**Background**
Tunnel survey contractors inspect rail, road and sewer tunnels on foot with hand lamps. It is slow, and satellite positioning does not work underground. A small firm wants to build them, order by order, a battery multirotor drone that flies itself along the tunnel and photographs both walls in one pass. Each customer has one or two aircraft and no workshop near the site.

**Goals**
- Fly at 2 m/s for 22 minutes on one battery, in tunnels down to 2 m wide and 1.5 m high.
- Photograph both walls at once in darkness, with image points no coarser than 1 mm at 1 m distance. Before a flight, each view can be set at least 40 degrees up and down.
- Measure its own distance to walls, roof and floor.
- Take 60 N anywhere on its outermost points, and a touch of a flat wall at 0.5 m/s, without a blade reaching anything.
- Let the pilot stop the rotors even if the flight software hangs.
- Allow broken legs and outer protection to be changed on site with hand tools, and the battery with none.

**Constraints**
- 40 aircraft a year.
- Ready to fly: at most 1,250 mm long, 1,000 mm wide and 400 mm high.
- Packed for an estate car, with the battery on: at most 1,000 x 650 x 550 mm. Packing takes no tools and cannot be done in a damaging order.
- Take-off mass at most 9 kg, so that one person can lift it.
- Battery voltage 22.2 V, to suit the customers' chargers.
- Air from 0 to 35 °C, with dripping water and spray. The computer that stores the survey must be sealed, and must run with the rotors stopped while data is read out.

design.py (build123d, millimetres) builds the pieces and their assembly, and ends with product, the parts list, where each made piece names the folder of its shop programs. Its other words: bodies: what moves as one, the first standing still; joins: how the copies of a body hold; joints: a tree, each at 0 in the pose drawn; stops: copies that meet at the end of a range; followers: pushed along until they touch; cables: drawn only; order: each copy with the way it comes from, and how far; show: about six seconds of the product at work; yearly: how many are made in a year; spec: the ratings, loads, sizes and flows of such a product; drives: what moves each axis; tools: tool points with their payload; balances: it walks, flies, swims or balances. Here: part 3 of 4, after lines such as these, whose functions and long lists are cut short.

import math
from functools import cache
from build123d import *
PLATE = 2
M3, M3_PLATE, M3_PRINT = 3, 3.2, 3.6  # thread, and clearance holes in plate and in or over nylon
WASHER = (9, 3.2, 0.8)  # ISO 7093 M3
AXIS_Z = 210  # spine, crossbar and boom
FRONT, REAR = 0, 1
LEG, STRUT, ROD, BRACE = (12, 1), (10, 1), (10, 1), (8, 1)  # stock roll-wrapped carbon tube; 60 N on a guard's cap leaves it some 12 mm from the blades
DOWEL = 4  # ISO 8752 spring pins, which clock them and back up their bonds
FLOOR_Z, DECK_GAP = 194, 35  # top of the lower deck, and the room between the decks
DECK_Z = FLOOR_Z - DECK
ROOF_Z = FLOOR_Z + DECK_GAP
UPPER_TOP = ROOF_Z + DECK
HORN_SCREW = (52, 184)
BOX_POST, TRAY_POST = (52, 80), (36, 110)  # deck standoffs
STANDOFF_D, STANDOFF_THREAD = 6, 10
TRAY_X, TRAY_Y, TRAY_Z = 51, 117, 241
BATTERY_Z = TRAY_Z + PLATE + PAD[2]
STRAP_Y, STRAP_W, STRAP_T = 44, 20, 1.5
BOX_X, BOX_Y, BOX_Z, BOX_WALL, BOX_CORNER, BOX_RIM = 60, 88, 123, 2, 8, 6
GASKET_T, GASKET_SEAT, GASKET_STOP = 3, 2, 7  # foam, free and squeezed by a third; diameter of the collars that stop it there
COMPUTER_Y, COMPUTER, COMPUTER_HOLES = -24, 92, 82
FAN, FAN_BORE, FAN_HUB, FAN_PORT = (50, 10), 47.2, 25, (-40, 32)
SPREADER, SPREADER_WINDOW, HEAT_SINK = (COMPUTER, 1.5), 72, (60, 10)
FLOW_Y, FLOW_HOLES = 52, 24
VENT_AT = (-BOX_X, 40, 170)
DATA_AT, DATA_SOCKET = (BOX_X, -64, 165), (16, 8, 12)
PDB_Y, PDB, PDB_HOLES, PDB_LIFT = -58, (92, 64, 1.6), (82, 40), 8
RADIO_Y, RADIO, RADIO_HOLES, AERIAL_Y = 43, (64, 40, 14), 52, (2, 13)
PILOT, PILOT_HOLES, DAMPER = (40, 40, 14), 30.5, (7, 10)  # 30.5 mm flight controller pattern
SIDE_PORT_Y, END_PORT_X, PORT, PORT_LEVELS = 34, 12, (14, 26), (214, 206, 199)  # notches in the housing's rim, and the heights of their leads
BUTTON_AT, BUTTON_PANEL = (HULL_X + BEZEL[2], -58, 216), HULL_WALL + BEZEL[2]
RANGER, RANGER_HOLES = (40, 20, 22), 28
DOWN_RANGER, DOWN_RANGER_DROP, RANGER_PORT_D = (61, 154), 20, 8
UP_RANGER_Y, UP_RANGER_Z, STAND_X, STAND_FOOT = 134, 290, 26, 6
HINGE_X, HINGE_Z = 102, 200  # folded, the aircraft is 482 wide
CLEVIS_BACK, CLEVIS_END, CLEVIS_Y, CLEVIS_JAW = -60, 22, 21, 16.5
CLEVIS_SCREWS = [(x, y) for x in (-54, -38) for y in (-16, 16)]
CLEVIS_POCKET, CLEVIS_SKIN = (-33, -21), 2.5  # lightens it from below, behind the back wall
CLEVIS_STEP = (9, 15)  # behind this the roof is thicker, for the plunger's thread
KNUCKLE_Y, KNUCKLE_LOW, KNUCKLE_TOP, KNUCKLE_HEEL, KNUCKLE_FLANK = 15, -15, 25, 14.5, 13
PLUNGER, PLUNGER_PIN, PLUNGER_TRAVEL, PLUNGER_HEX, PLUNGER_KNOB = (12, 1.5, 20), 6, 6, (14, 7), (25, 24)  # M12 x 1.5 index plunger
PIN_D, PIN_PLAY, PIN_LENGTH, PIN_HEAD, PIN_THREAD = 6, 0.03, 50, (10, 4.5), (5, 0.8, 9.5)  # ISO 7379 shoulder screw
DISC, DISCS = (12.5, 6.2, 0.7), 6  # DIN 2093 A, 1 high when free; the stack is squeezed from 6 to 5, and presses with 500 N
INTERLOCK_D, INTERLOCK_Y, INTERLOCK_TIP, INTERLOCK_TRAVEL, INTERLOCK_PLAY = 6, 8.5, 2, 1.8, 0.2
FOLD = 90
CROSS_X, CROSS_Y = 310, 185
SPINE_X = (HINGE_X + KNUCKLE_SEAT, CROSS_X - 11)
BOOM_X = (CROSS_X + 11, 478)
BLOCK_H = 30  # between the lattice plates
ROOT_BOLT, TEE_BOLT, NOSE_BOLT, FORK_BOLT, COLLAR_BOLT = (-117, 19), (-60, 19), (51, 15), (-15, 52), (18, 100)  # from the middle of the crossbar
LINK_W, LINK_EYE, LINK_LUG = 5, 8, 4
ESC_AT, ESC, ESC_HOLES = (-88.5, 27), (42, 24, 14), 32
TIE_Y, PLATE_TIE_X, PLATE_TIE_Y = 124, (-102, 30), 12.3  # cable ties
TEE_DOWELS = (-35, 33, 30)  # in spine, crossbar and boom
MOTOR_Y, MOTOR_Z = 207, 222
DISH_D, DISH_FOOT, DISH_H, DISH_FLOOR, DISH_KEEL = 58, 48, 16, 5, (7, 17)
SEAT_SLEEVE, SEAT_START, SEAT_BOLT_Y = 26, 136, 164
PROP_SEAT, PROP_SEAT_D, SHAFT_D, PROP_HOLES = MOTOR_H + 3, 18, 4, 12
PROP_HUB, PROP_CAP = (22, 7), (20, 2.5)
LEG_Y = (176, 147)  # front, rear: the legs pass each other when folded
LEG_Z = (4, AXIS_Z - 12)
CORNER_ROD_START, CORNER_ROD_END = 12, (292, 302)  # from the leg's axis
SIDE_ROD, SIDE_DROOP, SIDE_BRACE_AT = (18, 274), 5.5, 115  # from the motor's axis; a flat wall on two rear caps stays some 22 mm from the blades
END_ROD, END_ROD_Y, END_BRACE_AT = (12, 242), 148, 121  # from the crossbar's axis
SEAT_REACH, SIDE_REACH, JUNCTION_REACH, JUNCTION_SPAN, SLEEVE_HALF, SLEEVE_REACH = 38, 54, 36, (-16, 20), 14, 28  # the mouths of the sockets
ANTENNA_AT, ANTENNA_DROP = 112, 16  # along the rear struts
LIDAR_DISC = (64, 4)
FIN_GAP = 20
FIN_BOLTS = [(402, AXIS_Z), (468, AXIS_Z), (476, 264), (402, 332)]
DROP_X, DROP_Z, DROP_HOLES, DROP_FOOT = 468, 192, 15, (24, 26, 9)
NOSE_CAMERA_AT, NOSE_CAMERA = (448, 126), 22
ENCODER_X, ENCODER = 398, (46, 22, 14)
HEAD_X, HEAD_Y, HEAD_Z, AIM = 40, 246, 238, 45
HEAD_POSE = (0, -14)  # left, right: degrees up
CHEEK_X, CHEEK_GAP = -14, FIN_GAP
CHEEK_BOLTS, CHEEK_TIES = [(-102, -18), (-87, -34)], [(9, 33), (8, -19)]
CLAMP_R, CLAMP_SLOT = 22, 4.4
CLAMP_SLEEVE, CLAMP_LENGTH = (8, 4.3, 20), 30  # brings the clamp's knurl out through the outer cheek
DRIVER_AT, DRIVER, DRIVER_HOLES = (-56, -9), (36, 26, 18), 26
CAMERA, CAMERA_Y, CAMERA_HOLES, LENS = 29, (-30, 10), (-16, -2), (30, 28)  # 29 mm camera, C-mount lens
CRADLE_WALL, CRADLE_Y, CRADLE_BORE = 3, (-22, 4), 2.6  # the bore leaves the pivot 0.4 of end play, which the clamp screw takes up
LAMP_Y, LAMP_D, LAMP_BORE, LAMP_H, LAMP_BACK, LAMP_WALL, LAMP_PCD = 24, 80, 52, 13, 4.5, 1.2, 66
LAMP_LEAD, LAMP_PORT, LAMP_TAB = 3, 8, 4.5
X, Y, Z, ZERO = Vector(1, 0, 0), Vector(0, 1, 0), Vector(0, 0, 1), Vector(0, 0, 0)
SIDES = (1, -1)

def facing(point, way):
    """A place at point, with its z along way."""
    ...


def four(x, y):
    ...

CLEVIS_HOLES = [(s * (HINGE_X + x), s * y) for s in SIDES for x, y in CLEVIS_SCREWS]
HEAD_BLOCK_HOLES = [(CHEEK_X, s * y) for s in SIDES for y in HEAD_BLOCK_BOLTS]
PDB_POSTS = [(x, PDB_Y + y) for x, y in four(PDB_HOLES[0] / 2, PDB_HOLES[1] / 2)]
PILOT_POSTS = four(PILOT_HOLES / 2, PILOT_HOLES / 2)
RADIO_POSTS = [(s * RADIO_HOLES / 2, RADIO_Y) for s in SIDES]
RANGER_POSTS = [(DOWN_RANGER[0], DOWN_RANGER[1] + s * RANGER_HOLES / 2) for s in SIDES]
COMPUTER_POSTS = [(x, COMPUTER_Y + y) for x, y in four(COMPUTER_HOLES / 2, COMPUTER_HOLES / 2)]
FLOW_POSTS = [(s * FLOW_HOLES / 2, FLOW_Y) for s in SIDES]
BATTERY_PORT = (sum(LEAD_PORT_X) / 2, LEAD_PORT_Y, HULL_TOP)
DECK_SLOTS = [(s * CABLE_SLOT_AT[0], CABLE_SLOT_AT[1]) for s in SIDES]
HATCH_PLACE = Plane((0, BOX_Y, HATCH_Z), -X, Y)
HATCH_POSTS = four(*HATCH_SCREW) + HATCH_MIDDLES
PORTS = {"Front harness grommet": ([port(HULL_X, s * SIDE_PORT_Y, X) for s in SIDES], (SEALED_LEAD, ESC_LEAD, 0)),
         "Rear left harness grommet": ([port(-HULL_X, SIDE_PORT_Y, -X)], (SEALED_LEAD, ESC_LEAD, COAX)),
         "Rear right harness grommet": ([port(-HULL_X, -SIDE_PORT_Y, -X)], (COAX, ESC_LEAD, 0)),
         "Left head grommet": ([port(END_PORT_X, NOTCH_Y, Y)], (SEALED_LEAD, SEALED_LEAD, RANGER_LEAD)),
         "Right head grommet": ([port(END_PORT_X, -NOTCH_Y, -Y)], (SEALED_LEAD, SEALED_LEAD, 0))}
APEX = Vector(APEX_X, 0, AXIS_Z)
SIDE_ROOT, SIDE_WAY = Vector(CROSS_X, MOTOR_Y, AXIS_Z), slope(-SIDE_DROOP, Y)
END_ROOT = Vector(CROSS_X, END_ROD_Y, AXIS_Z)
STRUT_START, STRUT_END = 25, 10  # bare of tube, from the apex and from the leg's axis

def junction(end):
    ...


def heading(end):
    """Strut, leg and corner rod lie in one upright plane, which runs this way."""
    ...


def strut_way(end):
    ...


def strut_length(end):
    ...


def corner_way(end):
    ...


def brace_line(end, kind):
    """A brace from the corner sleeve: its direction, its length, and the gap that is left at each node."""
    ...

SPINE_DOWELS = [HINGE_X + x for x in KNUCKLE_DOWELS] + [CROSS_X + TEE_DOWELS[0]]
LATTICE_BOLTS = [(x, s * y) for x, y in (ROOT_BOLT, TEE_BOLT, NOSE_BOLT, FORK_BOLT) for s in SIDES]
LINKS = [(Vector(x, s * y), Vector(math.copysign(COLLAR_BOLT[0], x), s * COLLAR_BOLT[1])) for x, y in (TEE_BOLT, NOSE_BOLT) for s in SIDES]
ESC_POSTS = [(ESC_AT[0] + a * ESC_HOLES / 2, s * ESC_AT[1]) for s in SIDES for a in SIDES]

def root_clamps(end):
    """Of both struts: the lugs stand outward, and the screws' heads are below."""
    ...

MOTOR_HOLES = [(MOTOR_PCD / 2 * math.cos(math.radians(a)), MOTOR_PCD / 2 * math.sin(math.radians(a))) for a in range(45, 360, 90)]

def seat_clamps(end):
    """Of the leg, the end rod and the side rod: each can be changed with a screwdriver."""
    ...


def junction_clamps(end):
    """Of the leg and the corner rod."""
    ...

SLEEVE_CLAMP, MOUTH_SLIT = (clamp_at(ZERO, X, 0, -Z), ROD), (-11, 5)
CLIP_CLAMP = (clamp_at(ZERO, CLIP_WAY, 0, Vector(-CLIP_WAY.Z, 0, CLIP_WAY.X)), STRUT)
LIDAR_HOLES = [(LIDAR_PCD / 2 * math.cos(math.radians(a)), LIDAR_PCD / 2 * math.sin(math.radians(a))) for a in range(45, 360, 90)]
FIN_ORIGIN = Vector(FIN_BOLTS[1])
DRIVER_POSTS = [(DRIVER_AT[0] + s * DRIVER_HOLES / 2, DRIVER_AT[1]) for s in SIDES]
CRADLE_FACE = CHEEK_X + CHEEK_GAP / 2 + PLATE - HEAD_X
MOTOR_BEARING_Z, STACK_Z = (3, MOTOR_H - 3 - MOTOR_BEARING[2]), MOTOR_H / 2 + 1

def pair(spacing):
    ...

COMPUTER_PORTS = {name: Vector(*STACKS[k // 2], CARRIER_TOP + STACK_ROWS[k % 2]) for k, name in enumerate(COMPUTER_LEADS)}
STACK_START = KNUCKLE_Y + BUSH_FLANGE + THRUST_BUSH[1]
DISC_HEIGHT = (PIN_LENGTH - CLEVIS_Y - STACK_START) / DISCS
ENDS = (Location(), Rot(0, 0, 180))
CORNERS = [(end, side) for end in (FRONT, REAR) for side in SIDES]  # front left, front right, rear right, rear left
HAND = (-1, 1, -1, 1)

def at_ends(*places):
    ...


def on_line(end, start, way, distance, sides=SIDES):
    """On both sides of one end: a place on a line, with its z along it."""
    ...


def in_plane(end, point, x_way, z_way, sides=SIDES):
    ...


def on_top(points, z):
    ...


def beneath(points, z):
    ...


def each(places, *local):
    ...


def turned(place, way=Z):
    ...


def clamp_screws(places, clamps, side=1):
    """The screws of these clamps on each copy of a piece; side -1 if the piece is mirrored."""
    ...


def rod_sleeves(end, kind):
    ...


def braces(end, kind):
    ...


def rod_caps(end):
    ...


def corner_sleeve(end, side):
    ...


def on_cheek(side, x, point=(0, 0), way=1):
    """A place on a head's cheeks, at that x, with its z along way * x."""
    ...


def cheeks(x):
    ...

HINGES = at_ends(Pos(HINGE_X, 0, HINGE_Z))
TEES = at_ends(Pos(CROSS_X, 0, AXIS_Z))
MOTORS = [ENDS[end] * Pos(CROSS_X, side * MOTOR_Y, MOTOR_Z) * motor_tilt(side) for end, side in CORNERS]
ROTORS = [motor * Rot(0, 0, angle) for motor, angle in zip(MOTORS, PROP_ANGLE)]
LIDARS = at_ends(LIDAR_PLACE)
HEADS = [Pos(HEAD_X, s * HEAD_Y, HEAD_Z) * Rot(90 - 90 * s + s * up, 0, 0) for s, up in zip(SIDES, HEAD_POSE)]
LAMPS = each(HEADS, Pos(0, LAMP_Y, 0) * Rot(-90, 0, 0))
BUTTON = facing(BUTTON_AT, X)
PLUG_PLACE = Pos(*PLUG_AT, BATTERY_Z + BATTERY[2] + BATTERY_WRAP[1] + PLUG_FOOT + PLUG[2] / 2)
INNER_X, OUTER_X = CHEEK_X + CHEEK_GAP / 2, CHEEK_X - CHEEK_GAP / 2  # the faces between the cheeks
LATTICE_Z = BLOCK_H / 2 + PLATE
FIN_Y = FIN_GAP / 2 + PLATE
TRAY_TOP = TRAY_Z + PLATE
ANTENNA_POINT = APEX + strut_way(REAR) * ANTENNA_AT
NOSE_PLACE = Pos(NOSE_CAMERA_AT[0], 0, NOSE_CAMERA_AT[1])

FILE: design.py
DROP_PAIR = [(0, s * DROP_HOLES / 2) for s in SIDES]
COMPUTER_PLACE = Pos(0, COMPUTER_Y, BOX_Z + BOX_WALL + SPREADER[1])
FAN_PLACE, = beneath([(0, COMPUTER_Y)], BOX_Z + BOX_WALL - HEAT_SINK[1])
HATCHES = [HATCH_PLACE.location * Pos(0, 0, GASKET_SEAT)]
PLUNGERS = each(HINGES, Pos(0, 0, CLEVIS_STEP[1] + PLUNGER[2]))

AT = {
    "Lower deck": [Pos(0, 0, DECK_Z)],
    "Upper deck": [Pos(0, 0, ROOF_Z)],
    "Deck standoff": on_top(four(*BOX_POST) + four(*TRAY_POST), FLOOR_Z),
    "Lower deck screw": beneath(four(*TRAY_POST) + CLEVIS_HOLES + RADIO_POSTS, DECK_Z),
    "Upper deck screw": on_top(four(*BOX_POST) + CLEVIS_HOLES, UPPER_TOP),
    "Housing": [Pos(0, 0, FLOOR_Z)],
    "Housing insert": beneath(four(*HORN_SCREW), FLOOR_Z),
    "Housing screw": beneath(four(*HORN_SCREW), DECK_Z),
    **{name: places for name, (places, _) in PORTS.items()},
    "Battery lead grommet": [Pos(BATTERY_PORT)],
    "Deck grommet": on_top(DECK_SLOTS, FLOOR_Z),
    "Stop button body": [BUTTON], "Stop button": [BUTTON], "Stop button nut": [BUTTON],
    "Battery tray": [Pos(0, 0, TRAY_Z)],
    "Battery stop": [Pos(0, -TRAY_POST[1], TRAY_TOP)],
    "Tray screw": on_top([(s * TRAY_POST[0], -TRAY_POST[1]) for s in SIDES], TRAY_TOP + STAND_FOOT),
    "Stand screw": on_top([(s * TRAY_POST[0], TRAY_POST[1]) for s in SIDES], TRAY_TOP + STAND_FOOT),
    "Sensor stand": [Pos(0, TRAY_POST[1], TRAY_TOP)],
    "Range finder": [Pos(0, UP_RANGER_Y, UP_RANGER_Z), Pos(*DOWN_RANGER, DECK_Z - DOWN_RANGER_DROP) * Rot(180, 0, 90)],
    "Shelf screw": beneath([(x, UP_RANGER_Y) for x, _ in pair(RANGER_HOLES)], UP_RANGER_Z - 3),
    "Ranger grommet": beneath([DOWN_RANGER], DECK_Z),
    "Ranger spacer": beneath(RANGER_POSTS, DECK_Z),
    "Ranger screw": on_top(RANGER_POSTS, FLOOR_Z),
    "Battery pad": [Pos(0, 0, TRAY_TOP)],
    "Battery": [Pos(0, 0, BATTERY_Z)],
    "Battery plug": [PLUG_PLACE], "Battery socket": [PLUG_PLACE],
    "Battery strap": [Pos(0, s * STRAP_Y, TRAY_Z) for s in SIDES],
    "Underside box": [Pos(0, 0, BOX_Z)],
    "Box gasket": [Pos(0, 0, DECK_Z - GASKET_T)],
    "Box screw": beneath(four(*BOX_POST), DECK_Z - GASKET_SEAT - 4),
    "Vent": [facing(VENT_AT, -X)],
    "Data socket": [Plane(DATA_AT, Y, X).location],
    "Heat spreader": [Pos(0, COMPUTER_Y, BOX_Z + BOX_WALL)],
    "Heat sink": beneath([(0, COMPUTER_Y)], BOX_Z + BOX_WALL),
    "Fan frame": [FAN_PLACE], "Fan rotor": [FAN_PLACE],
    "Fan grommet": beneath([FAN_PORT], BOX_Z),
    "Computer": [COMPUTER_PLACE],
    "USB plug": [COMPUTER_PLACE * Pos(mouth) for name, mouth in COMPUTER_PORTS.items() if name != "supply"],
    "Supply plug": [COMPUTER_PLACE * Pos(COMPUTER_PORTS["supply"])],
    "Hatch gasket": [HATCH_PLACE.location], "Hatch cover": HATCHES,
    "Hatch insert": each(HATCHES, *on_top(HATCH_POSTS, 0)),
    "Hatch screw": each(HATCHES, *on_top(HATCH_POSTS, PLATE)),
    "Computer screw": beneath(COMPUTER_POSTS, BOX_Z),
    "Flow camera": [Pos(0, FLOW_Y, BOX_Z + BOX_WALL)],
    "Flow camera screw": beneath(FLOW_POSTS, BOX_Z),
    "Power board": [Pos(0, PDB_Y, FLOOR_Z + PDB_LIFT)],
    "Board spacer": on_top(PDB_POSTS, FLOOR_Z),
    "Board screw": beneath(PDB_POSTS, DECK_Z) + on_top(PDB_POSTS, FLOOR_Z + PDB_LIFT + PDB[2]),
    "Flight controller": [Pos(0, 0, FLOOR_Z + DAMPER[1])],
    "Damper": on_top(PILOT_POSTS, FLOOR_Z),
    "Damper screw": beneath(PILOT_POSTS, DECK_Z),
    "Radio": [Pos(0, RADIO_Y, FLOOR_Z)],
    # hinges
    "Hinge clevis": HINGES, "Hinge knuckle": HINGES,
    "Hinge bush": each(HINGES, *[facing(Y * s * KNUCKLE_Y, Y * s) for s in SIDES]),
    "Friction washer": each(HINGES, facing(-Y * KNUCKLE_Y, -Y)),
    "Thrust sleeve": each(HINGES, facing(Y * STACK_START, -Y)),
    "Disc spring": each(HINGES, *[facing(Y * (STACK_START + DISC_HEIGHT * k), Y * s) for k in range(1, DISCS, 2) for s in (-1, 1)]),
    "Hinge pin": each(HINGES, facing(Y * (PIN_LENGTH - CLEVIS_Y), Y)),
    "Hinge washer": each(HINGES, facing(-Y * CLEVIS_Y, -Y)),
    "Hinge nut": each(HINGES, facing(-Y * (CLEVIS_Y + 1), -Y)),
    "Plunger body": PLUNGERS, "Plunger": PLUNGERS,
    "Plunger nut": each(HINGES, Pos(0, 0, ROOF_Z - HINGE_Z)),
    "Interlock rod": [facing((HINGE_X - KNUCKLE_HEEL - INTERLOCK_PLAY / 2, INTERLOCK_Y, HINGE_Z), -X)],
    "Blanking plug": [facing((s * (HINGE_X + CLEVIS_POCKET[1]), -INTERLOCK_Y, HINGE_Z), X * s) for s in SIDES],
    # end frames
    "Spine": at_ends(Plane((SPINE_X[0], 0, AXIS_Z), -Z, X).location),
    "Spine dowel": at_ends(*[facing((x, 0, AXIS_Z), Y) for x in SPINE_DOWELS]),
    "Crossbar dowel": each(TEES, *[facing(Y * s * TEE_DOWELS[1], X) for s in SIDES]),
    "Boom dowel": each(TEES, facing(X * TEE_DOWELS[2], Y)),
    "Crossbar": at_ends(Plane((CROSS_X, -CROSS_Y, AXIS_Z), X, Y).location),
    "Boom": at_ends(Plane((BOOM_X[0], 0, AXIS_Z), -Z, X).location),
    "Front root block": [Pos(APEX)], "Rear root block": [ENDS[REAR] * Pos(APEX)],
    "Tee block": TEES,
    "Link collar": each(TEES, *[Pos(0, s * COLLAR_BOLT[1], 0) for s in SIDES]),
    "Link": each(TEES, *[Plane(root - Z * PLATE, tip - root, Z).location for root, tip in LINKS]),
    "Link spacer": each(TEES, *[Pos(root) for root, _ in LINKS]),
    "Link bolt": each(TEES, *on_top(four(*COLLAR_BOLT), 0)),
    "Link nut": each(TEES, *beneath(four(*COLLAR_BOLT), -PLATE - LINK_LUG)),
    "Lattice plate": each(TEES, Pos(0, 0, -LATTICE_Z), Pos(0, 0, BLOCK_H / 2)),
    "Lattice bolt": each(TEES, *on_top(LATTICE_BOLTS, LATTICE_Z)),
    "Lattice nut": each(TEES, *beneath(LATTICE_BOLTS, -LATTICE_Z)),
    "Speed controller": each(TEES, *[Pos(ESC_AT[0], s * ESC_AT[1], BLOCK_H / 2) * Rot(180, 0, 90 + 90 * s) for s in SIDES]),
    "Controller screw": each(TEES, *on_top(ESC_POSTS, LATTICE_Z)),
    "Cable tie": each(TEES, *[Pos(0, s * TIE_Y, 0) for s in SIDES]),
    "Plate tie": [TEES[end] * Pos(x, 0, LATTICE_Z) * Rot(0, 0, turn) for end, turn in ((FRONT, 0), (FRONT, 180), (REAR, 180)) for x in PLATE_TIE_X],
    "Seat bolt": each(TEES, *[facing((SEAT_SLEEVE / 2 - 0.5, s * SEAT_BOLT_Y, 0), X) for s in SIDES]),
    "Seat nut": each(TEES, *[facing((0.5 - SEAT_SLEEVE / 2, s * SEAT_BOLT_Y, 0), -X) for s in SIDES]),
    "Motor base": MOTORS, "Motor windings": MOTORS, "Motor bell": ROTORS,
    "Motor bearing": each(MOTORS, *[Pos(0, 0, z) for z in MOTOR_BEARING_Z]),
    "Motor sleeve": each(MOTORS, *beneath(MOTOR_HOLES, 0)),
    "Motor washer": each(MOTORS, *beneath(MOTOR_HOLES, -DISH_FLOOR)),
    "Motor screw": each(MOTORS, *beneath(MOTOR_HOLES, -DISH_FLOOR - WASHER[2])),
    "Clockwise propeller": each(ROTORS[0::2], Pos(0, 0, PROP_SEAT)),
    "Anticlockwise propeller": each(ROTORS[1::2], Pos(0, 0, PROP_SEAT)),
    "Propeller cap": each(ROTORS, Pos(0, 0, PROP_SEAT + PROP_HUB[1])),
    "Propeller screw": each(ROTORS, *on_top(pair(PROP_HOLES), PROP_SEAT + PROP_HUB[1] + PROP_CAP[1])),
    "Leg": [place for end in (FRONT, REAR) for place in on_line(end, Vector(CROSS_X, LEG_Y[end], LEG_Z[1]), -Z, 0)],
    "Side rod": [place for end in (FRONT, REAR) for place in on_line(end, SIDE_ROOT, SIDE_WAY, SIDE_ROD[0])],
    "End rod": [place for end in (FRONT, REAR) for place in on_line(end, END_ROOT, X, END_ROD[0])],
    "Antenna clip": in_plane(REAR, ANTENNA_POINT, heading(REAR), Z),
    "Antenna": on_line(REAR, ANTENNA_POINT, -Z, ANTENNA_DROP / 2),
    # outriggers
    "Fin block": at_ends(Pos(FIN_BOLTS[0][0], 0, AXIS_Z)),
    "Lidar seat": at_ends(Pos(FIN_BOLTS[1][0], 0, AXIS_Z)),
    "Lidar fin": at_ends(*[Pos(FIN_ORIGIN.X, y, FIN_ORIGIN.Y) * Rot(90, 0, 0) for y in (FIN_Y, -FIN_GAP / 2)]),
    "Fin spacer": at_ends(facing((FIN_BOLTS[3][0], -FIN_GAP / 2, FIN_BOLTS[3][1]), Y)),
    "Fin bolt": at_ends(*[facing((x, -FIN_Y, z), -Y) for x, z in FIN_BOLTS]),
    "Fin nut": at_ends(*[facing((x, FIN_Y, z), Y) for x, z in FIN_BOLTS]),
    "Lidar base": LIDARS, "Lidar head": LIDARS,
    "Lidar screw": each(LIDARS, *beneath(LIDAR_HOLES, -LIDAR_DISC[1])),
    "Drop bracket": [Pos(DROP_X, 0, DROP_Z)],
    "Bracket insert": each([Pos(DROP_X, 0, 0)], *beneath(DROP_PAIR, DROP_Z)),
    "Bracket screw": each([Pos(DROP_X, 0, 0)], *beneath(DROP_PAIR, DROP_Z - 3)),
    "Nose camera": [NOSE_PLACE],
    "Nose camera screw": each([NOSE_PLACE], *on_top(DROP_PAIR, NOSE_CAMERA / 2 + 3)),
    "Video encoder": beneath([(ENCODER_X, 0)], AXIS_Z - FIN_GAP / 2),
    # camera heads
    "Head block": cheeks(CHEEK_X),
    "Head block bolt": on_top(HEAD_BLOCK_HOLES, UPPER_TOP),
    "Head block nut": beneath(HEAD_BLOCK_HOLES, DECK_Z),
    "Pivot cheek": each(cheeks(INNER_X + PLATE / 2), Pos(0, 0, -PLATE / 2)),
    "Outer cheek": each(cheeks(OUTER_X - PLATE / 2), Pos(0, 0, -PLATE / 2)),
    "Cheek spacer": [on_cheek(s, OUTER_X, point) for s in SIDES for point in CHEEK_TIES],
    "Cheek bolt": [place for s in SIDES for place in [on_cheek(s, OUTER_X - PLATE, p, -1) for p in CHEEK_BOLTS] + [on_cheek(s, INNER_X + PLATE, p) for p in CHEEK_TIES]],
    "Cheek nut": [place for s in SIDES for place in [on_cheek(s, INNER_X + PLATE, p) for p in CHEEK_BOLTS] + [on_cheek(s, OUTER_X - PLATE, p, -1) for p in CHEEK_TIES]],
    "Lamp driver": each(cheeks(OUTER_X)[:1], Pos(*DRIVER_AT)) + each(cheeks(OUTER_X)[1:], Pos(*DRIVER_AT) * Rot(180, 0, 0)),
    "Driver screw": [on_cheek(s, OUTER_X - PLATE, point, -1) for s in SIDES for point in DRIVER_POSTS],
    "Camera cradle": HEADS, "Wall camera": HEADS,
    "Lens": each(HEADS, facing(Y * CAMERA_Y[1], Y)),
    "Camera screw": each(HEADS, *[facing((CAMERA / 2 + CRADLE_WALL, y, 0), X) for y in CAMERA_HOLES]),
    "Cradle insert": each(HEADS, facing((CRADLE_FACE + CRADLE_BORE, 0, 0), -X), facing((CRADLE_FACE, -CLAMP_R, 0), -X)),
    "Pivot screw": each(HEADS, facing((CRADLE_FACE + CRADLE_BORE, 0, 0), -X)),
    "Pivot washer": each(HEADS, facing((CRADLE_FACE - PLATE, 0, 0), -X)),
    "Aim clamp sleeve": each(HEADS, facing((CRADLE_FACE - PLATE, -CLAMP_R, 0), -X)),
    "Aim clamp screw": each(HEADS, facing((CRADLE_FACE - PLATE - CLAMP_SLEEVE[2], -CLAMP_R, 0), -X)),
    "Lamp ring": LAMPS,
    "Lamp board": each(LAMPS, Pos(0, 0, LAMP_BACK)),
    "Diffuser": each(LAMPS, Pos(0, 0, LAMP_H)),
    "Lamp grommet": each(LAMPS, *beneath([(LAMP_PCD / 2, 0)], 0)),
    "Lamp screw": each(LAMPS, *beneath([(0, s * LAMP_PCD / 2) for s in SIDES], -LAMP_TAB)),
}
END_NAME, CAP_COLOUR = ("Front", "Rear"), ("Black", "Orange")
CORNER_NAME = ("Front left", "Front right", "Rear right", "Rear left")
for end, name, colour in zip((FRONT, REAR), END_NAME, CAP_COLOUR):
    AT[f"{name} strut"] = on_line(end, APEX, strut_way(end), STRUT_START)
    AT[f"{name} corner rod"] = on_line(end, junction(end), corner_way(end), CORNER_ROD_START)
    AT[f"{name} leg junction"] = in_plane(end, junction(end), heading(end), Z)
    for kind in ("side", "end"):
        AT[f"{name} {kind} sleeve"] = rod_sleeves(end, kind)
        AT[f"{name} {kind} brace"] = braces(end, kind)
    AT[f"{colour} rod cap"] = rod_caps(end)
    AT[f"{colour} bumper"] = on_line(end, END_ROOT, X, END_ROD[1])
    AT[f"{colour} foot"] = on_line(end, Vector(CROSS_X, LEG_Y[end], LEG_Z[0]), -Z, 0)
for (end, side), name in zip(CORNERS, CORNER_NAME):
    AT[f"{name} motor seat"] = [ENDS[end] * Pos(CROSS_X, side * MOTOR_Y, AXIS_Z)]
    AT[f"{name} corner sleeve"] = corner_sleeve(end, side)
AT["Seat clamp screw"] = [place for (end, side), name in zip(CORNERS, CORNER_NAME) for place in clamp_screws(AT[f"{name} motor seat"], seat_clamps(end), side)]
AT["Junction clamp screw"] = [place for end, name in enumerate(END_NAME) for place in clamp_screws(AT[f"{name} leg junction"], junction_clamps(end))]
AT["Root clamp screw"] = [place for end, name in enumerate(END_NAME) for place in clamp_screws(AT[f"{name} root block"], root_clamps(end))]
AT["Clip clamp screw"] = clamp_screws(AT["Antenna clip"], [CLIP_CLAMP])
AT["Sleeve clamp screw"] = ([place for (_, side), name in zip(CORNERS, CORNER_NAME) for place in clamp_screws(AT[f"{name} corner sleeve"], [SLEEVE_CLAMP], side)]
                            + clamp_screws([place for name in END_NAME for kind in ("side", "end") for place in AT[f"{name} {kind} sleeve"]], [SLEEVE_CLAMP]))


# ================================================================ the product
BLACK, ANODISED = "#17181a plastic", "black anodised"
ROUTED, NYLON = ("phenolic laminate", BLACK), ("PA12", BLACK)
ALUMINIUM, TUBE = ("aluminium 6061-T6", ANODISED), ("aluminium 7075-T6", ANODISED)
BLACK_RUBBER, ORANGE_RUBBER = ("rubber EPDM", "black rubber"), ("rubber EPDM", "#d8432a rubber")
MOTOR = "brushless outrunner motor 5012, 360 KV, 25.2 V, 20 A continuous, 30 A peak, raised propeller seat"
LIDAR = "360 degree laser scanner with brushless motor and encoder, 70 x 40, 5 V 3 W"
PACK = "semi-solid lithium polymer battery pack, 6 cells, 22.2 V 25 Ah, 5 C, with protection board, 150 A fuse, thermistor and XT90 plug"
TIE = "cable tie 2.5 x 160, nylon, 80 N"
STOP_BUTTON = "panel push button 12 mm, latching, flush, normally closed, IP67, 2 A, with potted two-core lead"
COOLER = "heat sink 60 x 60 x 10 with guarded fan 50 x 10, brushless motor, IP68, 12 V 1.2 W, 1.2 K/W"
LOCK = "index plunger M12x1.5, pin 6, travel 6, no rest position"


def made(folder, stuff, **more):
    return {"folder": folder, "material": stuff[0], "finish": stuff[1], **more}


def unit(name, material, finish, grams, **more):
    return {"bought": name, "material": material, "finish": finish, "grams": grams, **more}


def screw(length, standard="ISO7380"):
    """Where it has no lock nut, it goes in with a thread locker that is safe on plastics."""
    return {"bought": f"{standard} M3x{length}", "finish": "blackened steel"}


def carbon(section, length):
    """Stock tube, ordered by its length."""
    d, wall = section
    return unit(f"roll-wrapped carbon fibre tube {d} x {d - 2 * wall}, {length} long", "carbon fibre and epoxy", "#1c1d1f plastic", round(1.55e-3 * math.pi * wall * (d - wall) * length, 1))


def edge_grommet(leads):
    holes = ", ".join(f"{d:g}" for d in leads if d)
    return unit(f"slit EPDM edge grommet for a {PORT[0]} mm notch, cables {holes}", "rubber EPDM", "black rubber", 1.9, flexible=True)


def spring_pin(length, grams):
    return unit(f"slotted spring pin ISO 8752 {DOWEL} x {length}, heavy duty, stainless", "stainless spring steel 301", "stainless steel", grams)


def tapped(mouth, way, deep, d=M3, pitch=0.5):
    return {"male": False, "d": d, "pitch": pitch, "from": Vector(mouth), "to": Vector(mouth) + way * deep}

def stud(root, way, length, d=M3, pitch=0.5):
    return {**tapped(root, way, length, d, pitch), "male": True}


def base_threads(points, deep=6):
    return [tapped((x, y, 0), Z, deep) for x, y in points]


PIECES = {
    "Lower deck": made("lower_deck", ROUTED),
    "Upper deck": made("upper_deck", ROUTED),
    "Deck standoff": made("deck_standoff", ALUMINIUM, threads=[tapped((0, 0, 0), Z, STANDOFF_THREAD), tapped((0, 0, DECK_GAP), -Z, STANDOFF_THREAD)]),
    "Lower deck screw": screw(8),
    "Upper deck screw": screw(8),
    "Housing": made("housing", NYLON),
    "Housing insert": {"bought": "INSERT M3x5"},
    "Housing screw": screw(8),
    **{name: edge_grommet(leads) for name, (_, leads) in PORTS.items()},
    "Battery lead grommet": unit("slit oval EPDM grommet for two cables, slot 32 x 12, panel 1.5", "rubber EPDM", "black rubber", 2.3, flexible=True),
    "Deck grommet": unit("slit oval EPDM sealing grommet for four cables, slot 32 x 12, panel 3", "rubber EPDM", "black rubber", 3.1, flexible=True),
    "Stop button body": unit(STOP_BUTTON, "stainless steel 304", "stainless steel", 5, threads=[stud((0, 0, 0), -Z, 12, 12, 0.75)]),
    "Stop button": unit(STOP_BUTTON, "stainless steel 304", "stainless steel", 0.8),
    "Stop button nut": unit(STOP_BUTTON, "nickel brass", "nickel", 1.1, threads=[tapped((0, 0, -BUTTON_PANEL), -Z, 3, 12, 0.75)]),
    "Battery tray": made("battery_tray", ROUTED),
    "Battery stop": made("battery_stop", NYLON),
    "Tray screw": screw(25),
    "Stand screw": screw(25),
    "Sensor stand": made("sensor_stand", NYLON),
    "Range finder": unit("laser range finder 40 m, 5 V 0.7 W", "ABS", BLACK, 22, threads=base_threads(pair(RANGER_HOLES), 9)),
    "Shelf screw": screw(10),
    "Ranger grommet": unit("slit push-in rubber grommet with tapered lip, hole 8, bore 4, panel 3", "rubber", "black rubber", 0.5, flexible=True),
    "Ranger spacer": unit("aluminium round spacer M3 x 20, plain, outside 6", "aluminium", ANODISED, 1.1),
    "Ranger screw": screw(30),
    "Battery pad": made("battery_pad", ("rubber EPDM", "black rubber")),
    "Battery": unit(PACK, "lithium polymer cells in foil", "#b4b8bc plastic", 2390),
    "Battery plug": unit(PACK, "PA6", "#e8c23a plastic", 10),
    "Battery socket": unit("XT90-S anti-spark socket, 90 A, 120 A peak", "PA6", "#e8c23a plastic", 9),
    "Battery strap": unit("hook-and-loop battery strap 20 x 400", "fabric", "black fabric", 9),
    "Underside box": made("underside_box", NYLON),
    "Box gasket": made("box_gasket", ("foam", "dark grey foam")),
    "Box screw": screw(14),
    "Vent": unit("membrane vent plug, 6 mm", "PA6", BLACK, 0.5),
    "Data socket": unit("sealed panel-mount USB-C socket with lead", "zinc", "nickel", 7),
    "Heat spreader": made("heat_spreader", ("aluminium 5052-H32", ANODISED)),
    "Heat sink": unit(COOLER, "aluminium 6063-T6", ANODISED, 38),
    "Fan frame": unit(COOLER, "PBT-GF30", BLACK, 16),
    "Fan rotor": unit(COOLER, "PBT-GF30", BLACK, 9.6),
    "Fan grommet": unit("rubber strain-relief grommet for an 8 mm hole, 3 mm cable", "rubber", "black rubber", 0.4),
    "USB plug": unit("USB-A plug, moulded on its lead", "PVC", BLACK, 4),
    "Supply plug": unit("keyed two-pole plug, moulded on its lead, 12 V 5 A", "PVC", BLACK, 4),
    "Hatch gasket": made("hatch_gasket", ("foam", "dark grey foam")),
    "Hatch cover": made("hatch_cover", ROUTED),
    "Hatch insert": {"bought": "INSERT M3x5"},
    "Hatch screw": screw(8),
    "Computer": unit("single-board computer with storage and conduction plate, 12 V 15 W, and 25 W for its USB ports", "aluminium and FR4", "#1f5a3a plastic", 230, threads=base_threads(four(COMPUTER_HOLES / 2, COMPUTER_HOLES / 2), 7)),
    "Computer screw": screw(10),
    "Flow camera": unit("optical flow camera, 5 V 0.5 W", "aluminium", ANODISED, 15, threads=base_threads(pair(FLOW_HOLES))),
    "Flow camera screw": screw(6),
    "Power board": made("power_board", ("FR4", "green")),
    "Board spacer": unit("aluminium round spacer M3 x 8, threaded, outside 6", "aluminium", "plain aluminium", 0.5, threads=[tapped((0, 0, 0), Z, PDB_LIFT)]),
    "Board screw": screw(6),
    "Flight controller": unit("flight controller with inertial sensor and barometer, 5 V 2.5 W", "aluminium", "#d9702a plastic", 45, threads=base_threads(PILOT_POSTS, 5)),
    "Damper": unit("anti-vibration bobbin M3, 7 x 10, stud and tapped hole", "steel", "black rubber", 1.2, threads=[tapped((0, 0, 0), Z, 4.6), stud((0, 0, DAMPER[1]), Z, 4)]),
    "Damper screw": screw(6),
    "Radio": unit("control and video radio 2.4 GHz with a switch output, 9 to 30 V in, 6 W", "aluminium", ANODISED, 75, threads=base_threads(pair(RADIO_HOLES), 7)),
    "Hinge clevis": made("hinge_clevis", ALUMINIUM, threads=[tapped((x, y, z - HINGE_Z), way, 8) for x, y in CLEVIS_SCREWS for z, way in ((FLOOR_Z, Z), (ROOF_Z, -Z))]
                         + [tapped((0, 0, CLEVIS_STEP[1]), Z, ROOF_Z - HINGE_Z - CLEVIS_STEP[1], *PLUNGER[:2])]),
    "Hinge knuckle": made("hinge_knuckle", ALUMINIUM),
    "Hinge bush": unit("flanged plain bush 6 x 8 x 6, flange 12, plastic", "filled pa6 with solid lubricant", "dark grey plastic", 0.28),
    "Friction washer": unit("friction washer 24 x 13 x 1.5, woven brake lining, coefficient 0.4", "friction lining", "#3a352e plastic", 0.8),
    "Thrust sleeve": unit("ground spacer sleeve 6 x 10 x 8, stainless", "stainless steel 303", "stainless steel", 3.2),
    "Disc spring": unit("disc spring DIN 2093 A, 12.5 x 6.2 x 0.7, 660 N, stainless", "stainless spring steel 301", "stainless steel", 0.51),
    "Hinge pin": unit("shoulder screw ISO 7379 6 x 50, M5, stainless", "stainless steel 420", "stainless steel", 15, threads=[stud((0, 0, -PIN_LENGTH), -Z, PIN_THREAD[2], *PIN_THREAD[:2])]),
    "Hinge washer": {"bought": "ISO7089 M5", "finish": "blackened steel"},
    "Hinge nut": {"bought": "ISO7040 M5", "finish": "blackened steel"},
    "Plunger body": unit(LOCK, "zinc steel", "blackened steel", 16, threads=[stud((0, 0, -1), -Z, PLUNGER[2] - 1, *PLUNGER[:2])]),
    "Plunger": unit(LOCK, "steel pin, blackened, with a pa6 knob", BLACK, 16),
    "Plunger nut": {"bought": "ISO4035 M12x1.5", "finish": "blackened steel"},
    "Interlock rod": made("interlock_rod", TUBE),
    "Blanking plug": unit("rubber blanking plug for a 6 mm hole", "rubber EPDM", "black rubber", 0.2),
    "Spine dowel": spring_pin(30, 1.8),
    "Crossbar dowel": spring_pin(24, 1.4),
    "Boom dowel": spring_pin(20, 1.2),
    "Spine": made("spine", TUBE),
    "Crossbar": made("crossbar", TUBE),
    "Boom": made("boom", TUBE),
    "Front root block": made("front_root_block", NYLON),
    "Rear root block": made("rear_root_block", NYLON),
    "Tee block": made("tee_block", NYLON),
    "Link collar": made("link_collar", NYLON),
    "Link": made("link", ROUTED),
    "Link spacer": unit("aluminium round spacer M3 x 15, plain, outside 6", "aluminium", ANODISED, 0.82),
    "Link bolt": screw(12),
    "Link nut": {"bought": "ISO10511 M3", "finish": "blackened steel"},
    "Lattice plate": made("lattice_plate", ROUTED),
    "Lattice bolt": screw(40, "ISO4762"),
    "Lattice nut": {"bought": "ISO10511 M3", "finish": "blackened steel"},
    "Speed controller": unit("brushless speed controller 40 A, 6 cells, potted, with heat sink and plugs", "aluminium", ANODISED, 34, threads=base_threads(pair(ESC_HOLES))),
    "Controller screw": screw(6),
    "Cable tie": unit(TIE, "pa66", BLACK, 0.4, flexible=True),
    "Plate tie": unit(TIE, "pa66", BLACK, 0.2, flexible=True),
    "Front left motor seat": made("front_left_motor_seat", NYLON),
    "Front right motor seat": made("front_right_motor_seat", NYLON),
    "Rear right motor seat": made("rear_right_motor_seat", NYLON),
    "Rear left motor seat": made("rear_left_motor_seat", NYLON),
    "Seat bolt": screw(30),
    "Seat nut": {"bought": "ISO10511 M3", "finish": "blackened steel"},
    "Motor base": unit(MOTOR, "aluminium 7075", ANODISED, 23, threads=base_threads(MOTOR_HOLES, 5)),
    "Motor windings": unit(MOTOR, "copper on silicon steel", "copper", 87),
    "Motor bearing": unit(MOTOR, "bearing steel", "steel", 1.7),
    "Motor bell": unit(MOTOR, "aluminium and steel", ANODISED, 85, threads=[tapped((x, y, PROP_SEAT), -Z, 5.2) for x, y in pair(PROP_HOLES)]),
    "Motor sleeve": unit("knurled compression limiter M3, 6 x 5", "aluminium", "plain aluminium", 0.27),
    "Motor washer": unit("large or penny washer ISO7093 M3, 9 x 0.8, zinc steel", "mild steel", "zinc steel", 0.35),
    "Motor screw": screw(10),
    "Clockwise propeller": unit("carbon propeller 16 x 5.4, clockwise", "carbon fibre and epoxy", "#333436 plastic", 28),
    "Anticlockwise propeller": unit("carbon propeller 16 x 5.4, anticlockwise", "carbon fibre and epoxy", "#333436 plastic", 28),
    "Propeller cap": made("propeller_cap", ALUMINIUM),
    "Propeller screw": screw(14),
    "Leg": carbon(LEG, LEG_Z[1] - LEG_Z[0]),
    "Side rod": carbon(ROD, SIDE_ROD[1] - SIDE_ROD[0]),
    "End rod": carbon(ROD, END_ROD[1] - END_ROD[0]),
    "Front corner rod": carbon(ROD, CORNER_ROD_END[FRONT] - CORNER_ROD_START),
    "Front strut": carbon(STRUT, strut_length(FRONT)),
    "Front leg junction": made("front_leg_junction", NYLON),
    "Front side sleeve": made("front_side_sleeve", NYLON),
    "Front side brace": carbon(BRACE, brace_line(FRONT, "side")[1]),
    "Front end sleeve": made("front_end_sleeve", NYLON),
    "Front end brace": carbon(BRACE, brace_line(FRONT, "end")[1]),
    "Rear corner rod": carbon(ROD, CORNER_ROD_END[REAR] - CORNER_ROD_START),
    "Rear strut": carbon(STRUT, strut_length(REAR)),
    "Rear leg junction": made("rear_leg_junction", NYLON),
    "Rear side sleeve": made("rear_side_sleeve", NYLON),
    "Rear side brace": carbon(BRACE, brace_line(REAR, "side")[1]),
    "Rear end sleeve": made("rear_end_sleeve", NYLON),
    "Rear end brace": carbon(BRACE, brace_line(REAR, "end")[1]),
    "Front left corner sleeve": made("front_left_corner_sleeve", NYLON),
    "Front right corner sleeve": made("front_right_corner_sleeve", NYLON),
    "Rear right corner sleeve": made("rear_right_corner_sleeve", NYLON),
    "Rear left corner sleeve": made("rear_left_corner_sleeve", NYLON),
    **{f"{name} clamp screw": {"bought": "TAPPING 2.2x9.5", "finish": "blackened steel"} for name in ("Seat", "Junction", "Sleeve", "Root", "Clip")},
    "Black rod cap": made("rod_cap", BLACK_RUBBER),
    "Black bumper": made("bumper", BLACK_RUBBER),
    "Black foot": made("foot", BLACK_RUBBER),
    "Orange rod cap": made("rod_cap", ORANGE_RUBBER),
    "Orange bumper": made("bumper", ORANGE_RUBBER),
    "Orange foot": made("foot", ORANGE_RUBBER),
    "Antenna clip": made("antenna_clip", NYLON),
    "Antenna": unit("mushroom antenna 2.4 GHz", "ABS", BLACK, 8),
    "Fin block": made("fin_block", NYLON),
    "Lidar seat": made("lidar_seat", NYLON),
    "Lidar fin": made("lidar_fin", ROUTED),
    "Fin spacer": made("plate_spacer", ALUMINIUM),
    "Fin bolt": screw(30),
    "Fin nut": {"bought": "ISO10511 M3", "finish": "blackened steel"},
    "Lidar base": unit(LIDAR, "ABS", "#262833 plastic", 120, threads=base_threads(LIDAR_HOLES, 8)),
    "Lidar head": unit(LIDAR, "ABS", "#22232b plastic", 70),
    "Lidar screw": screw(10),
    "Drop bracket": made("drop_bracket", NYLON),
    "Bracket insert": {"bought": "INSERT M3x5"},
    "Bracket screw": screw(8),
    "Nose camera": unit("wide-angle pilot camera 22 mm, 5 V 1 W", "aluminium", ANODISED, 14, threads=[tapped((x, y, NOSE_CAMERA / 2), -Z, 6) for x, y in DROP_PAIR]),
    "Nose camera screw": screw(8),
    "Video encoder": unit("USB video encoder, 5 V 1.5 W", "ABS", BLACK, 16),
    "Head block": made("head_block", NYLON),
    "Head block bolt": screw(45, "ISO4762"),
    "Head block nut": {"bought": "ISO10511 M3", "finish": "blackened steel"},
    "Pivot cheek": made("pivot_cheek", ROUTED),
    "Outer cheek": made("outer_cheek", ROUTED),
    "Cheek spacer": made("plate_spacer", ALUMINIUM),
    "Cheek bolt": screw(30),
    "Cheek nut": {"bought": "ISO10511 M3", "finish": "blackened steel"},
    "Lamp driver": unit("constant-current LED driver, 24 V in, 450 mA, 10 W", "aluminium", ANODISED, 24, threads=base_threads(pair(DRIVER_HOLES))),
    "Driver screw": screw(6),
    "Camera cradle": made("camera_cradle", NYLON),
    "Wall camera": unit("global-shutter camera 29 x 29, 3.45 micron pixels, 75 fps, USB 5 V 3 W, with right-angle screw-lock lead", "aluminium", ANODISED, 68, threads=[tapped((CAMERA / 2, y, 0), -X, 6) for y in CAMERA_HOLES] + [tapped(Y * CAMERA_Y[1], -Y, 5, 25.4, 0.794)]),
    "Lens": unit("C-mount wide-angle lens, 6 mm", "aluminium", ANODISED, 55, threads=[stud((0, 0, 0), -Z, 4, 25.4, 0.794)]),
    "Camera screw": screw(8),
    "Cradle insert": {"bought": "INSERT M4x8"},
    "Pivot screw": unit("shoulder screw 5 x 6, M4, 12.9", "alloy steel 12.9", "blackened steel", 3.4, threads=[stud((0, 0, -2), -Z, 6, 4, 0.7)]),
    "Pivot washer": {"bought": "NYLON M5"},
    "Aim clamp sleeve": unit("aluminium round spacer M4 x 20, plain, outside 8", "aluminium", ANODISED, 1.9),
    "Aim clamp screw": unit("knurled thumb screw M4 x 30, with collar and locking patch, head 16 x 9.5", "stainless steel 303", "blackened steel", 10.3, threads=[stud((0, 0, 0), -Z, CLAMP_LENGTH, 4, 0.7)]),
    "Lamp ring": made("lamp_ring", ALUMINIUM, threads=[tapped((0, s * LAMP_PCD / 2, 0), Z, LAMP_BACK) for s in SIDES]),
    "Lamp grommet": unit("rubber strain-relief grommet for an 8 mm hole, 3 mm cable", "rubber", "black rubber", 0.4),
    "Lamp board": made("lamp_board", ("FR4", "white")),
    "Diffuser": made("diffuser", ("acrylic", "#dcecf8 plastic")),
    "Lamp screw": screw(8),
}


def copies(*names, x=0, y=0):
    """The copies of these pieces; x and y (1 or -1) keep only those on that side of the middle."""
    return [f"{name}-{k}" for name in names for k, at in enumerate(AT[name], 1) if (not x or at.position.X * x > 0) and (not y or at.position.Y * y > 0)]


def place_of(copy):
    name, _, number = copy.rpartition("-")
    return AT[name][int(number) - 1]


def put(items, way=Z, travel=30, world=False):
    """Steps that bring these copies in from way, which is in each copy's own axes unless world is set."""
    steps = {}
    for copy in items:
        steps.setdefault(tuple(round(v, 5) + 0.0 for v in (way if world else turned(place_of(copy), way))), []).append(copy)
    return [{"put": some, "from": list(direction), "travel": travel} for direction, some in steps.items()]


def group(name, first, steps, way, travel):
    return [{"group": name, "steps": [{"put": first}, *steps]}, {"put": ["@" + name], "from": list(way), "travel": travel}]


def joined(how, firsts, seconds):
    return [[a, b, how] for a in firsts for b in seconds]


# ---------------------------------------------------------------- bodies, joints and drives
ON_END_FRAME = [name for name, places in AT.items() if all(abs(at.position.X) >= HINGE_X for at in places)
                and name not in ("Hinge clevis", "Thrust sleeve", "Disc spring", "Hinge pin", "Hinge washer", "Hinge nut", "Plunger body", "Plunger", "Plunger nut", "Lidar head")]
ON_ROTOR = ["Motor bell", "Clockwise propeller", "Anticlockwise propeller", "Propeller cap", "Propeller screw"]
ON_CAMERA = ["Camera cradle", "Wall camera", "Lens", "Camera screw", "Cradle insert", "Pivot screw", "Pivot washer", "Aim clamp sleeve", "Lamp ring", "Lamp grommet", "Lamp board", "Diffuser", "Lamp screw"]
END_X = (1, -1)
FRAME_BODY = ("front frame", "rear frame")
HEAD_NAME = ("left", "right")
CLAMP_OPEN = 90  # degrees: the clamp lets go
FRONT_FOLDED = {"front lock": PLUNGER_TRAVEL, "front fold": FOLD}

bodies, joints, stops, drives, joins = {"frame": copies("Lower deck")}, [], [], [], []
for end, x in enumerate(END_X):
    name, frame = END_NAME[end].lower(), FRAME_BODY[end]
    (clevis,), (knuckle,), (lock,) = (copies(piece, x=x) for piece in ("Hinge clevis", "Hinge knuckle", "Plunger"))
    bodies[frame] = copies(*[piece for piece in ON_END_FRAME if piece not in ON_ROTOR], x=x)
    bodies[f"{name} lock"], bodies[f"{name} scanner"] = [lock], copies("Lidar head", x=x)
    # The plunger locks the frame deployed and folded. In between, the friction washer brakes it with 2.2 N m, which takes up the 3 J of its fall.
    joints += [
        {"name": f"{name} lock", "type": "slide", "on": "frame", "moves": f"{name} lock", "at": place_of(lock).position, "axis": Z, "range": [0, PLUNGER_TRAVEL]},
        {"name": f"{name} fold", "type": "hinge", "on": "frame", "moves": frame, "at": HINGES[end].position, "axis": Y * x, "range": [0, FOLD],
         "after": {**(FRONT_FOLDED if end == REAR else {}), f"{name} lock": PLUNGER_TRAVEL}, "holds_by": [lock, knuckle], "lifted": True},
        {"name": f"{name} lidar", "type": "hinge", "on": frame, "moves": f"{name} scanner", "at": LIDARS[end].position, "axis": turned(LIDARS[end])}]
    stops += [{"joint": f"{name} fold", "at": angle, "between": [knuckle, clevis]} for angle in (0, FOLD)]
    drives.append({"joint": f"{name} lidar", "by": copies("Lidar base", "Lidar head", x=x), "rated": 0.01, "peak": 0.02, "speed": 5400})
for k, (end, side) in enumerate(CORNERS):
    name, there = f"{CORNER_NAME[k].lower()} rotor", dict(x=END_X[end], y=END_X[end] * side)
    bodies[name] = copies(*ON_ROTOR, **there)
    joints.append({"name": name, "type": "hinge", "on": FRAME_BODY[end], "moves": name, "at": MOTORS[k].position, "axis": turned(MOTORS[k]) * HAND[k]})
    drives.append({"joint": name, "by": copies("Motor windings", "Motor bell", **there), "rated": 0.53, "peak": 0.75, "speed": 42000})  # 0.0265 N m per A, at 20 and 30 A
for k, y in enumerate(SIDES):
    name, (clamp,), (cheek,) = HEAD_NAME[k], copies("Aim clamp screw", y=y), copies("Pivot cheek", y=y)
    swing = [-AIM - HEAD_POSE[k], AIM - HEAD_POSE[k]]
    bodies[f"{name} camera"], bodies[f"{name} clamp"] = copies(*ON_CAMERA, y=y), [clamp]
    # The clamp screw's range is what frees the cradle; it has no end stop
    joints += [
        {"name": f"{name} aim", "type": "hinge", "on": "frame", "moves": f"{name} camera", "at": HEADS[k].position, "axis": X * y, "range": swing,
         "after": {f"{name} clamp": CLAMP_OPEN}, "holds_by": [*copies("Aim clamp sleeve", y=y), cheek]},
        {"name": f"{name} clamp", "type": "screw", "on": f"{name} camera", "moves": f"{name} clamp", "at": place_of(clamp).position, "axis": -X, "pitch": 0.7, "range": [0, CLAMP_OPEN]}]
    stops += [{"joint": f"{name} aim", "at": angle, "between": [clamp, cheek]} for angle in swing]
bodies["stop button"] = copies("Stop button")
joints.append({"name": "stop", "type": "slide", "on": "frame", "moves": "stop button", "at": BUTTON.position, "axis": -X, "range": [0, 1.5]})
bodies["fan"] = copies("Fan rotor")
joints.append({"name": "fan", "type": "hinge", "on": "frame", "moves": "fan", "at": FAN_PLACE.position, "axis": -Z})
drives.append({"joint": "fan", "by": copies("Fan frame", "Fan rotor"), "rated": 0.001, "peak": 0.002, "speed": 30000})
bodies["interlock"] = copies("Interlock rod")
joints.append({"name": "interlock", "type": "slide", "on": "frame", "moves": "interlock", "at": place_of("Interlock rod-1").position, "axis": X,
               "range": [-INTERLOCK_PLAY / 2, INTERLOCK_TRAVEL + INTERLOCK_PLAY / 2], "after": FRONT_FOLDED})
followers = [{"joint": "interlock", "between": ["Interlock rod-1", *copies("Hinge knuckle", x=-1)], "pushed": True}]

# ---------------------------------------------------------------- joins
# "glue" is epoxy in the tube sockets, peelable sealant in the underside box, heat-conducting adhesive under sink and lamp boards, and tape under pad and encoder
joins += joined("glue", copies("Battery pad"), copies("Battery tray")) + joined("press", copies("USB plug", "Supply plug"), copies("Computer"))
joins += joined("press", copies("Hatch insert", "Fan grommet"), copies("Underside box"))
joins += joined("press", copies("Housing insert"), copies("Housing")) + joined("snap", copies("Battery lead grommet"), copies("Housing"))
joins += joined("snap", copies("Deck grommet", "Ranger grommet"), copies("Lower deck")) + joined("glue", copies("Heat sink"), copies("Heat spreader"))
joins += joined("glue", copies("Vent", "Data socket", "Heat spreader", "Flow camera"), copies("Underside box")) + joined("press", copies("Battery socket"), copies("Battery plug"))
joins += joined("tie", copies("Battery strap"), copies("Battery", "Battery tray"))
joins += joined("press", copies("Bracket insert"), copies("Lidar seat", x=1)) + joined("glue", copies("Video encoder"), copies("Fin block", x=1))
for y in SIDES:
    joins += joined("press", copies("Cradle insert", y=y), copies("Camera cradle", y=y)) + joined("glue", copies("Lamp board", "Diffuser", y=y), copies("Lamp ring", y=y))
    joins += joined("press", copies("Lamp grommet", y=y), copies("Lamp ring", y=y))
for end, x in enumerate(END_X):
    of, name = lambda *pieces: copies(*pieces, x=x), END_NAME[end]
    joins += joined("press", of("Hinge bush"), of("Hinge knuckle")) + joined("tie", of("Cable tie"), of("Crossbar"))
    joins += joined("glue", of("Friction washer"), of("Hinge knuckle")) + joined("press", of("Blanking plug"), of("Hinge clevis"))
    joins += joined("press", of("Spine dowel"), of("Spine")) + joined("press", of("Crossbar dowel"), of("Crossbar")) + joined("press", of("Boom dowel"), of("Boom"))
    joins += joined("press", of("Spine dowel")[:2], of("Hinge knuckle")) + joined("press", of("Spine dowel")[2:] + of("Crossbar dowel", "Boom dowel"), of("Tee block"))
    joins += joined("tie", of("Plate tie"), of("Lattice plate")[1:])
    joins += joined("glue", of("Spine"), of("Hinge knuckle", f"{name} root block", "Tee block"))
    joins += joined("glue", of("Crossbar"), of("Tee block", "Link collar", *[f"{corner} motor seat" for corner in CORNER_NAME]))
    joins += joined("glue", of("Boom"), of("Tee block", "Fin block", "Lidar seat")) + joined("clamp", of(f"{name} strut"), of(f"{name} root block"))
for (end, side), corner in zip(CORNERS, CORNER_NAME):
    of, name, colour = lambda *pieces: copies(*pieces, x=END_X[end], y=END_X[end] * side), END_NAME[end], CAP_COLOUR[end]
    joins += joined("clamp", of("Leg", "Side rod", "End rod"), of(f"{corner} motor seat")) + joined("press", of("Motor sleeve"), of(f"{corner} motor seat"))
    joins += joined("clamp", of("Leg", f"{name} corner rod"), of(f"{name} leg junction")) + joined("glue", of(f"{name} strut"), of(f"{name} leg junction"))
    joins += joined("clamp", of(f"{name} corner rod"), of(f"{corner} corner sleeve"))
    for kind in ("side", "end"):
        joins += joined("clamp", of(f"{kind.title()} rod"), of(f"{name} {kind} sleeve")) + joined("glue", of(f"{name} {kind} brace"), of(f"{name} {kind} sleeve", f"{corner} corner sleeve"))
    joins += [[a, b, "press"] for a, b in zip(of(f"{colour} rod cap", f"{colour} bumper", f"{colour} foot"), of("Side rod", f"{name} corner rod", "End rod", "Leg"))]
    joins += joined("clamp", of("Rear strut"), of("Antenna clip")) + joined("glue", of("Antenna clip"), of("Antenna"))


# ---------------------------------------------------------------- order of assembly
def corner_steps(k):
    end, side = CORNERS[k]
    of, name, corner, colour = lambda *pieces: copies(*pieces, x=END_X[end], y=END_X[end] * side), END_NAME[end], CORNER_NAME[k], CAP_COLOUR[end]
    out, along = Y * END_X[end] * side, lambda piece: turned(place_of(of(piece)[0]))
    fan = put(of(f"{name} side brace", f"{name} end brace"))
    for kind in ("side", "end"):
        fan += put(of(f"{name} {kind} sleeve"), along(f"{name} {kind} brace"), world=True)
    return [*put(of(f"{corner} motor seat"), out, 60, True), *put(of("Seat bolt"), travel=40), *put(of("Seat nut")), *put(of("Motor sleeve"), -Z),
            *put(of("Motor base", "Motor windings", "Motor bearing", "Motor bell")), *put(of("Motor washer")), *put(of("Motor screw")),
            *put(of(f"{name} strut")), *put(of("Antenna clip"), along(f"{name} strut"), 130, True), *put(of(f"{name} leg junction"), along(f"{name} strut"), 40, True),
            *put(of("Leg"), travel=110), *put(of("Antenna")), *put(of("Side rod"), travel=SIDE_REACH),
            *group(f"{corner} braces", of(f"{corner} corner sleeve"), fan, along("Side rod"), 184),
            *put(of(f"{name} corner rod"), travel=170), *put(of("End rod"), travel=140),
            *put(of("Seat clamp screw", "Junction clamp screw", "Sleeve clamp screw", "Root clamp screw", "Clip clamp screw"), travel=12), *put(of(f"{colour} rod cap", f"{colour} bumper", f"{colour} foot"))]


def end_steps(end):
    x, name = END_X[end], END_NAME[end]
    of, out = lambda *pieces: copies(*pieces, x=x), X * x
    lower, upper = of("Lattice plate")
    fin = lambda y: [{"put": copies("Lidar fin", x=x, y=y), "path": [[-4 * x, 0, 0], [0, 50 * y, 0]]}]
    steps = [*put(of("Crossbar"), travel=260), *put(of("Spine"), -Z, 60), *put(of("Boom"), travel=60), *put(of(f"{name} root block"), -X, 90),
             *group(f"{name} knuckle", of("Hinge knuckle"), put(of("Hinge bush")) + put(of("Friction washer")), -out, 45),
             *put(of("Spine dowel", "Crossbar dowel", "Boom dowel"), travel=35)]
    for y in SIDES:
        steps += put(copies("Link collar", x=x, y=y), Y * y, 100, True) + put(copies("Link", x=x, y=y), Y * y, 20, True)
    steps += [*put(of("Link bolt")), *put(of("Link nut")), *put(of("Link spacer")), *put([lower], -Z),
              *group(f"{name} upper lattice", [upper], put(of("Speed controller")) + put(of("Controller screw")), Z, 40),
              *put(of("Lattice bolt"), travel=50), *put(of("Lattice nut")), *corner_steps(2 * end), *corner_steps(2 * end + 1),
              *put(of("Fin block"), X, 100), *put(of("Video encoder")),
              *group(f"{name} lidar", of("Lidar seat"), put(of("Bracket insert")) + put(of("Lidar base", "Lidar head")) + put(of("Lidar screw")), out, 40),
              *fin(1), *put(of("Fin spacer"), -Y, 30, True), *fin(-1),
              *put(of("Fin bolt"), travel=40), *put(of("Fin nut")), {"put": of("Cable tie", "Plate tie"), "in_place": "tied"}]
    if end == FRONT:
        steps += group("Nose camera", of("Drop bracket"), put(of("Nose camera"), -Z) + put(of("Nose camera screw"), travel=12), -Z, 30) + put(of("Bracket screw"), travel=12)
    discs = [step for disc in of("Disc spring") for step in put([disc], Y * x, 15, True)]
    return [*group(f"{name} frame", of("Tee block"), steps, out, 60), *put(of("Thrust sleeve"), -Z, 15), *discs, *put(of("Hinge pin"), travel=65), *put(of("Hinge washer")), *put(of("Hinge nut")),
            *put(of("Plunger nut")), *put(of("Plunger body", "Plunger"))]


def cheek_steps(y):
    of = lambda *pieces: copies(*pieces, y=y)
    return [*put(of("Pivot cheek"), X, 20, True), *put(of("Cheek spacer"), -X, 30, True),
            *group(f"Outer cheek {y}", of("Outer cheek"), put(of("Lamp driver")) + put(of("Driver screw")), -X, 30), *put(of("Cheek bolt"), travel=35), *put(of("Cheek nut"))]


def camera_steps(y):
    of = lambda *pieces: copies(*pieces, y=y)
    lamp = group(f"Lamp {y}", of("Lamp ring"), put(of("Lamp grommet")) + put(of("Lamp board")) + put(of("Diffuser")), turned(place_of(of("Lamp ring")[0])), 30)
    steps = [*put(of("Cradle insert")), *lamp, *put(of("Lamp screw"), travel=12), *put(of("Wall camera"), -Y, 50), *put(of("Camera screw")), *put(of("Lens"), travel=40)]
    return [*group(f"Camera {y}", of("Camera cradle"), steps, X, 40), *put(of("Pivot washer"), travel=40), *put(of("Pivot screw"), travel=45),
            *put(of("Aim clamp sleeve")), *put(of("Aim clamp screw"), travel=45)]


up_ranger, down_ranger = copies("Range finder")
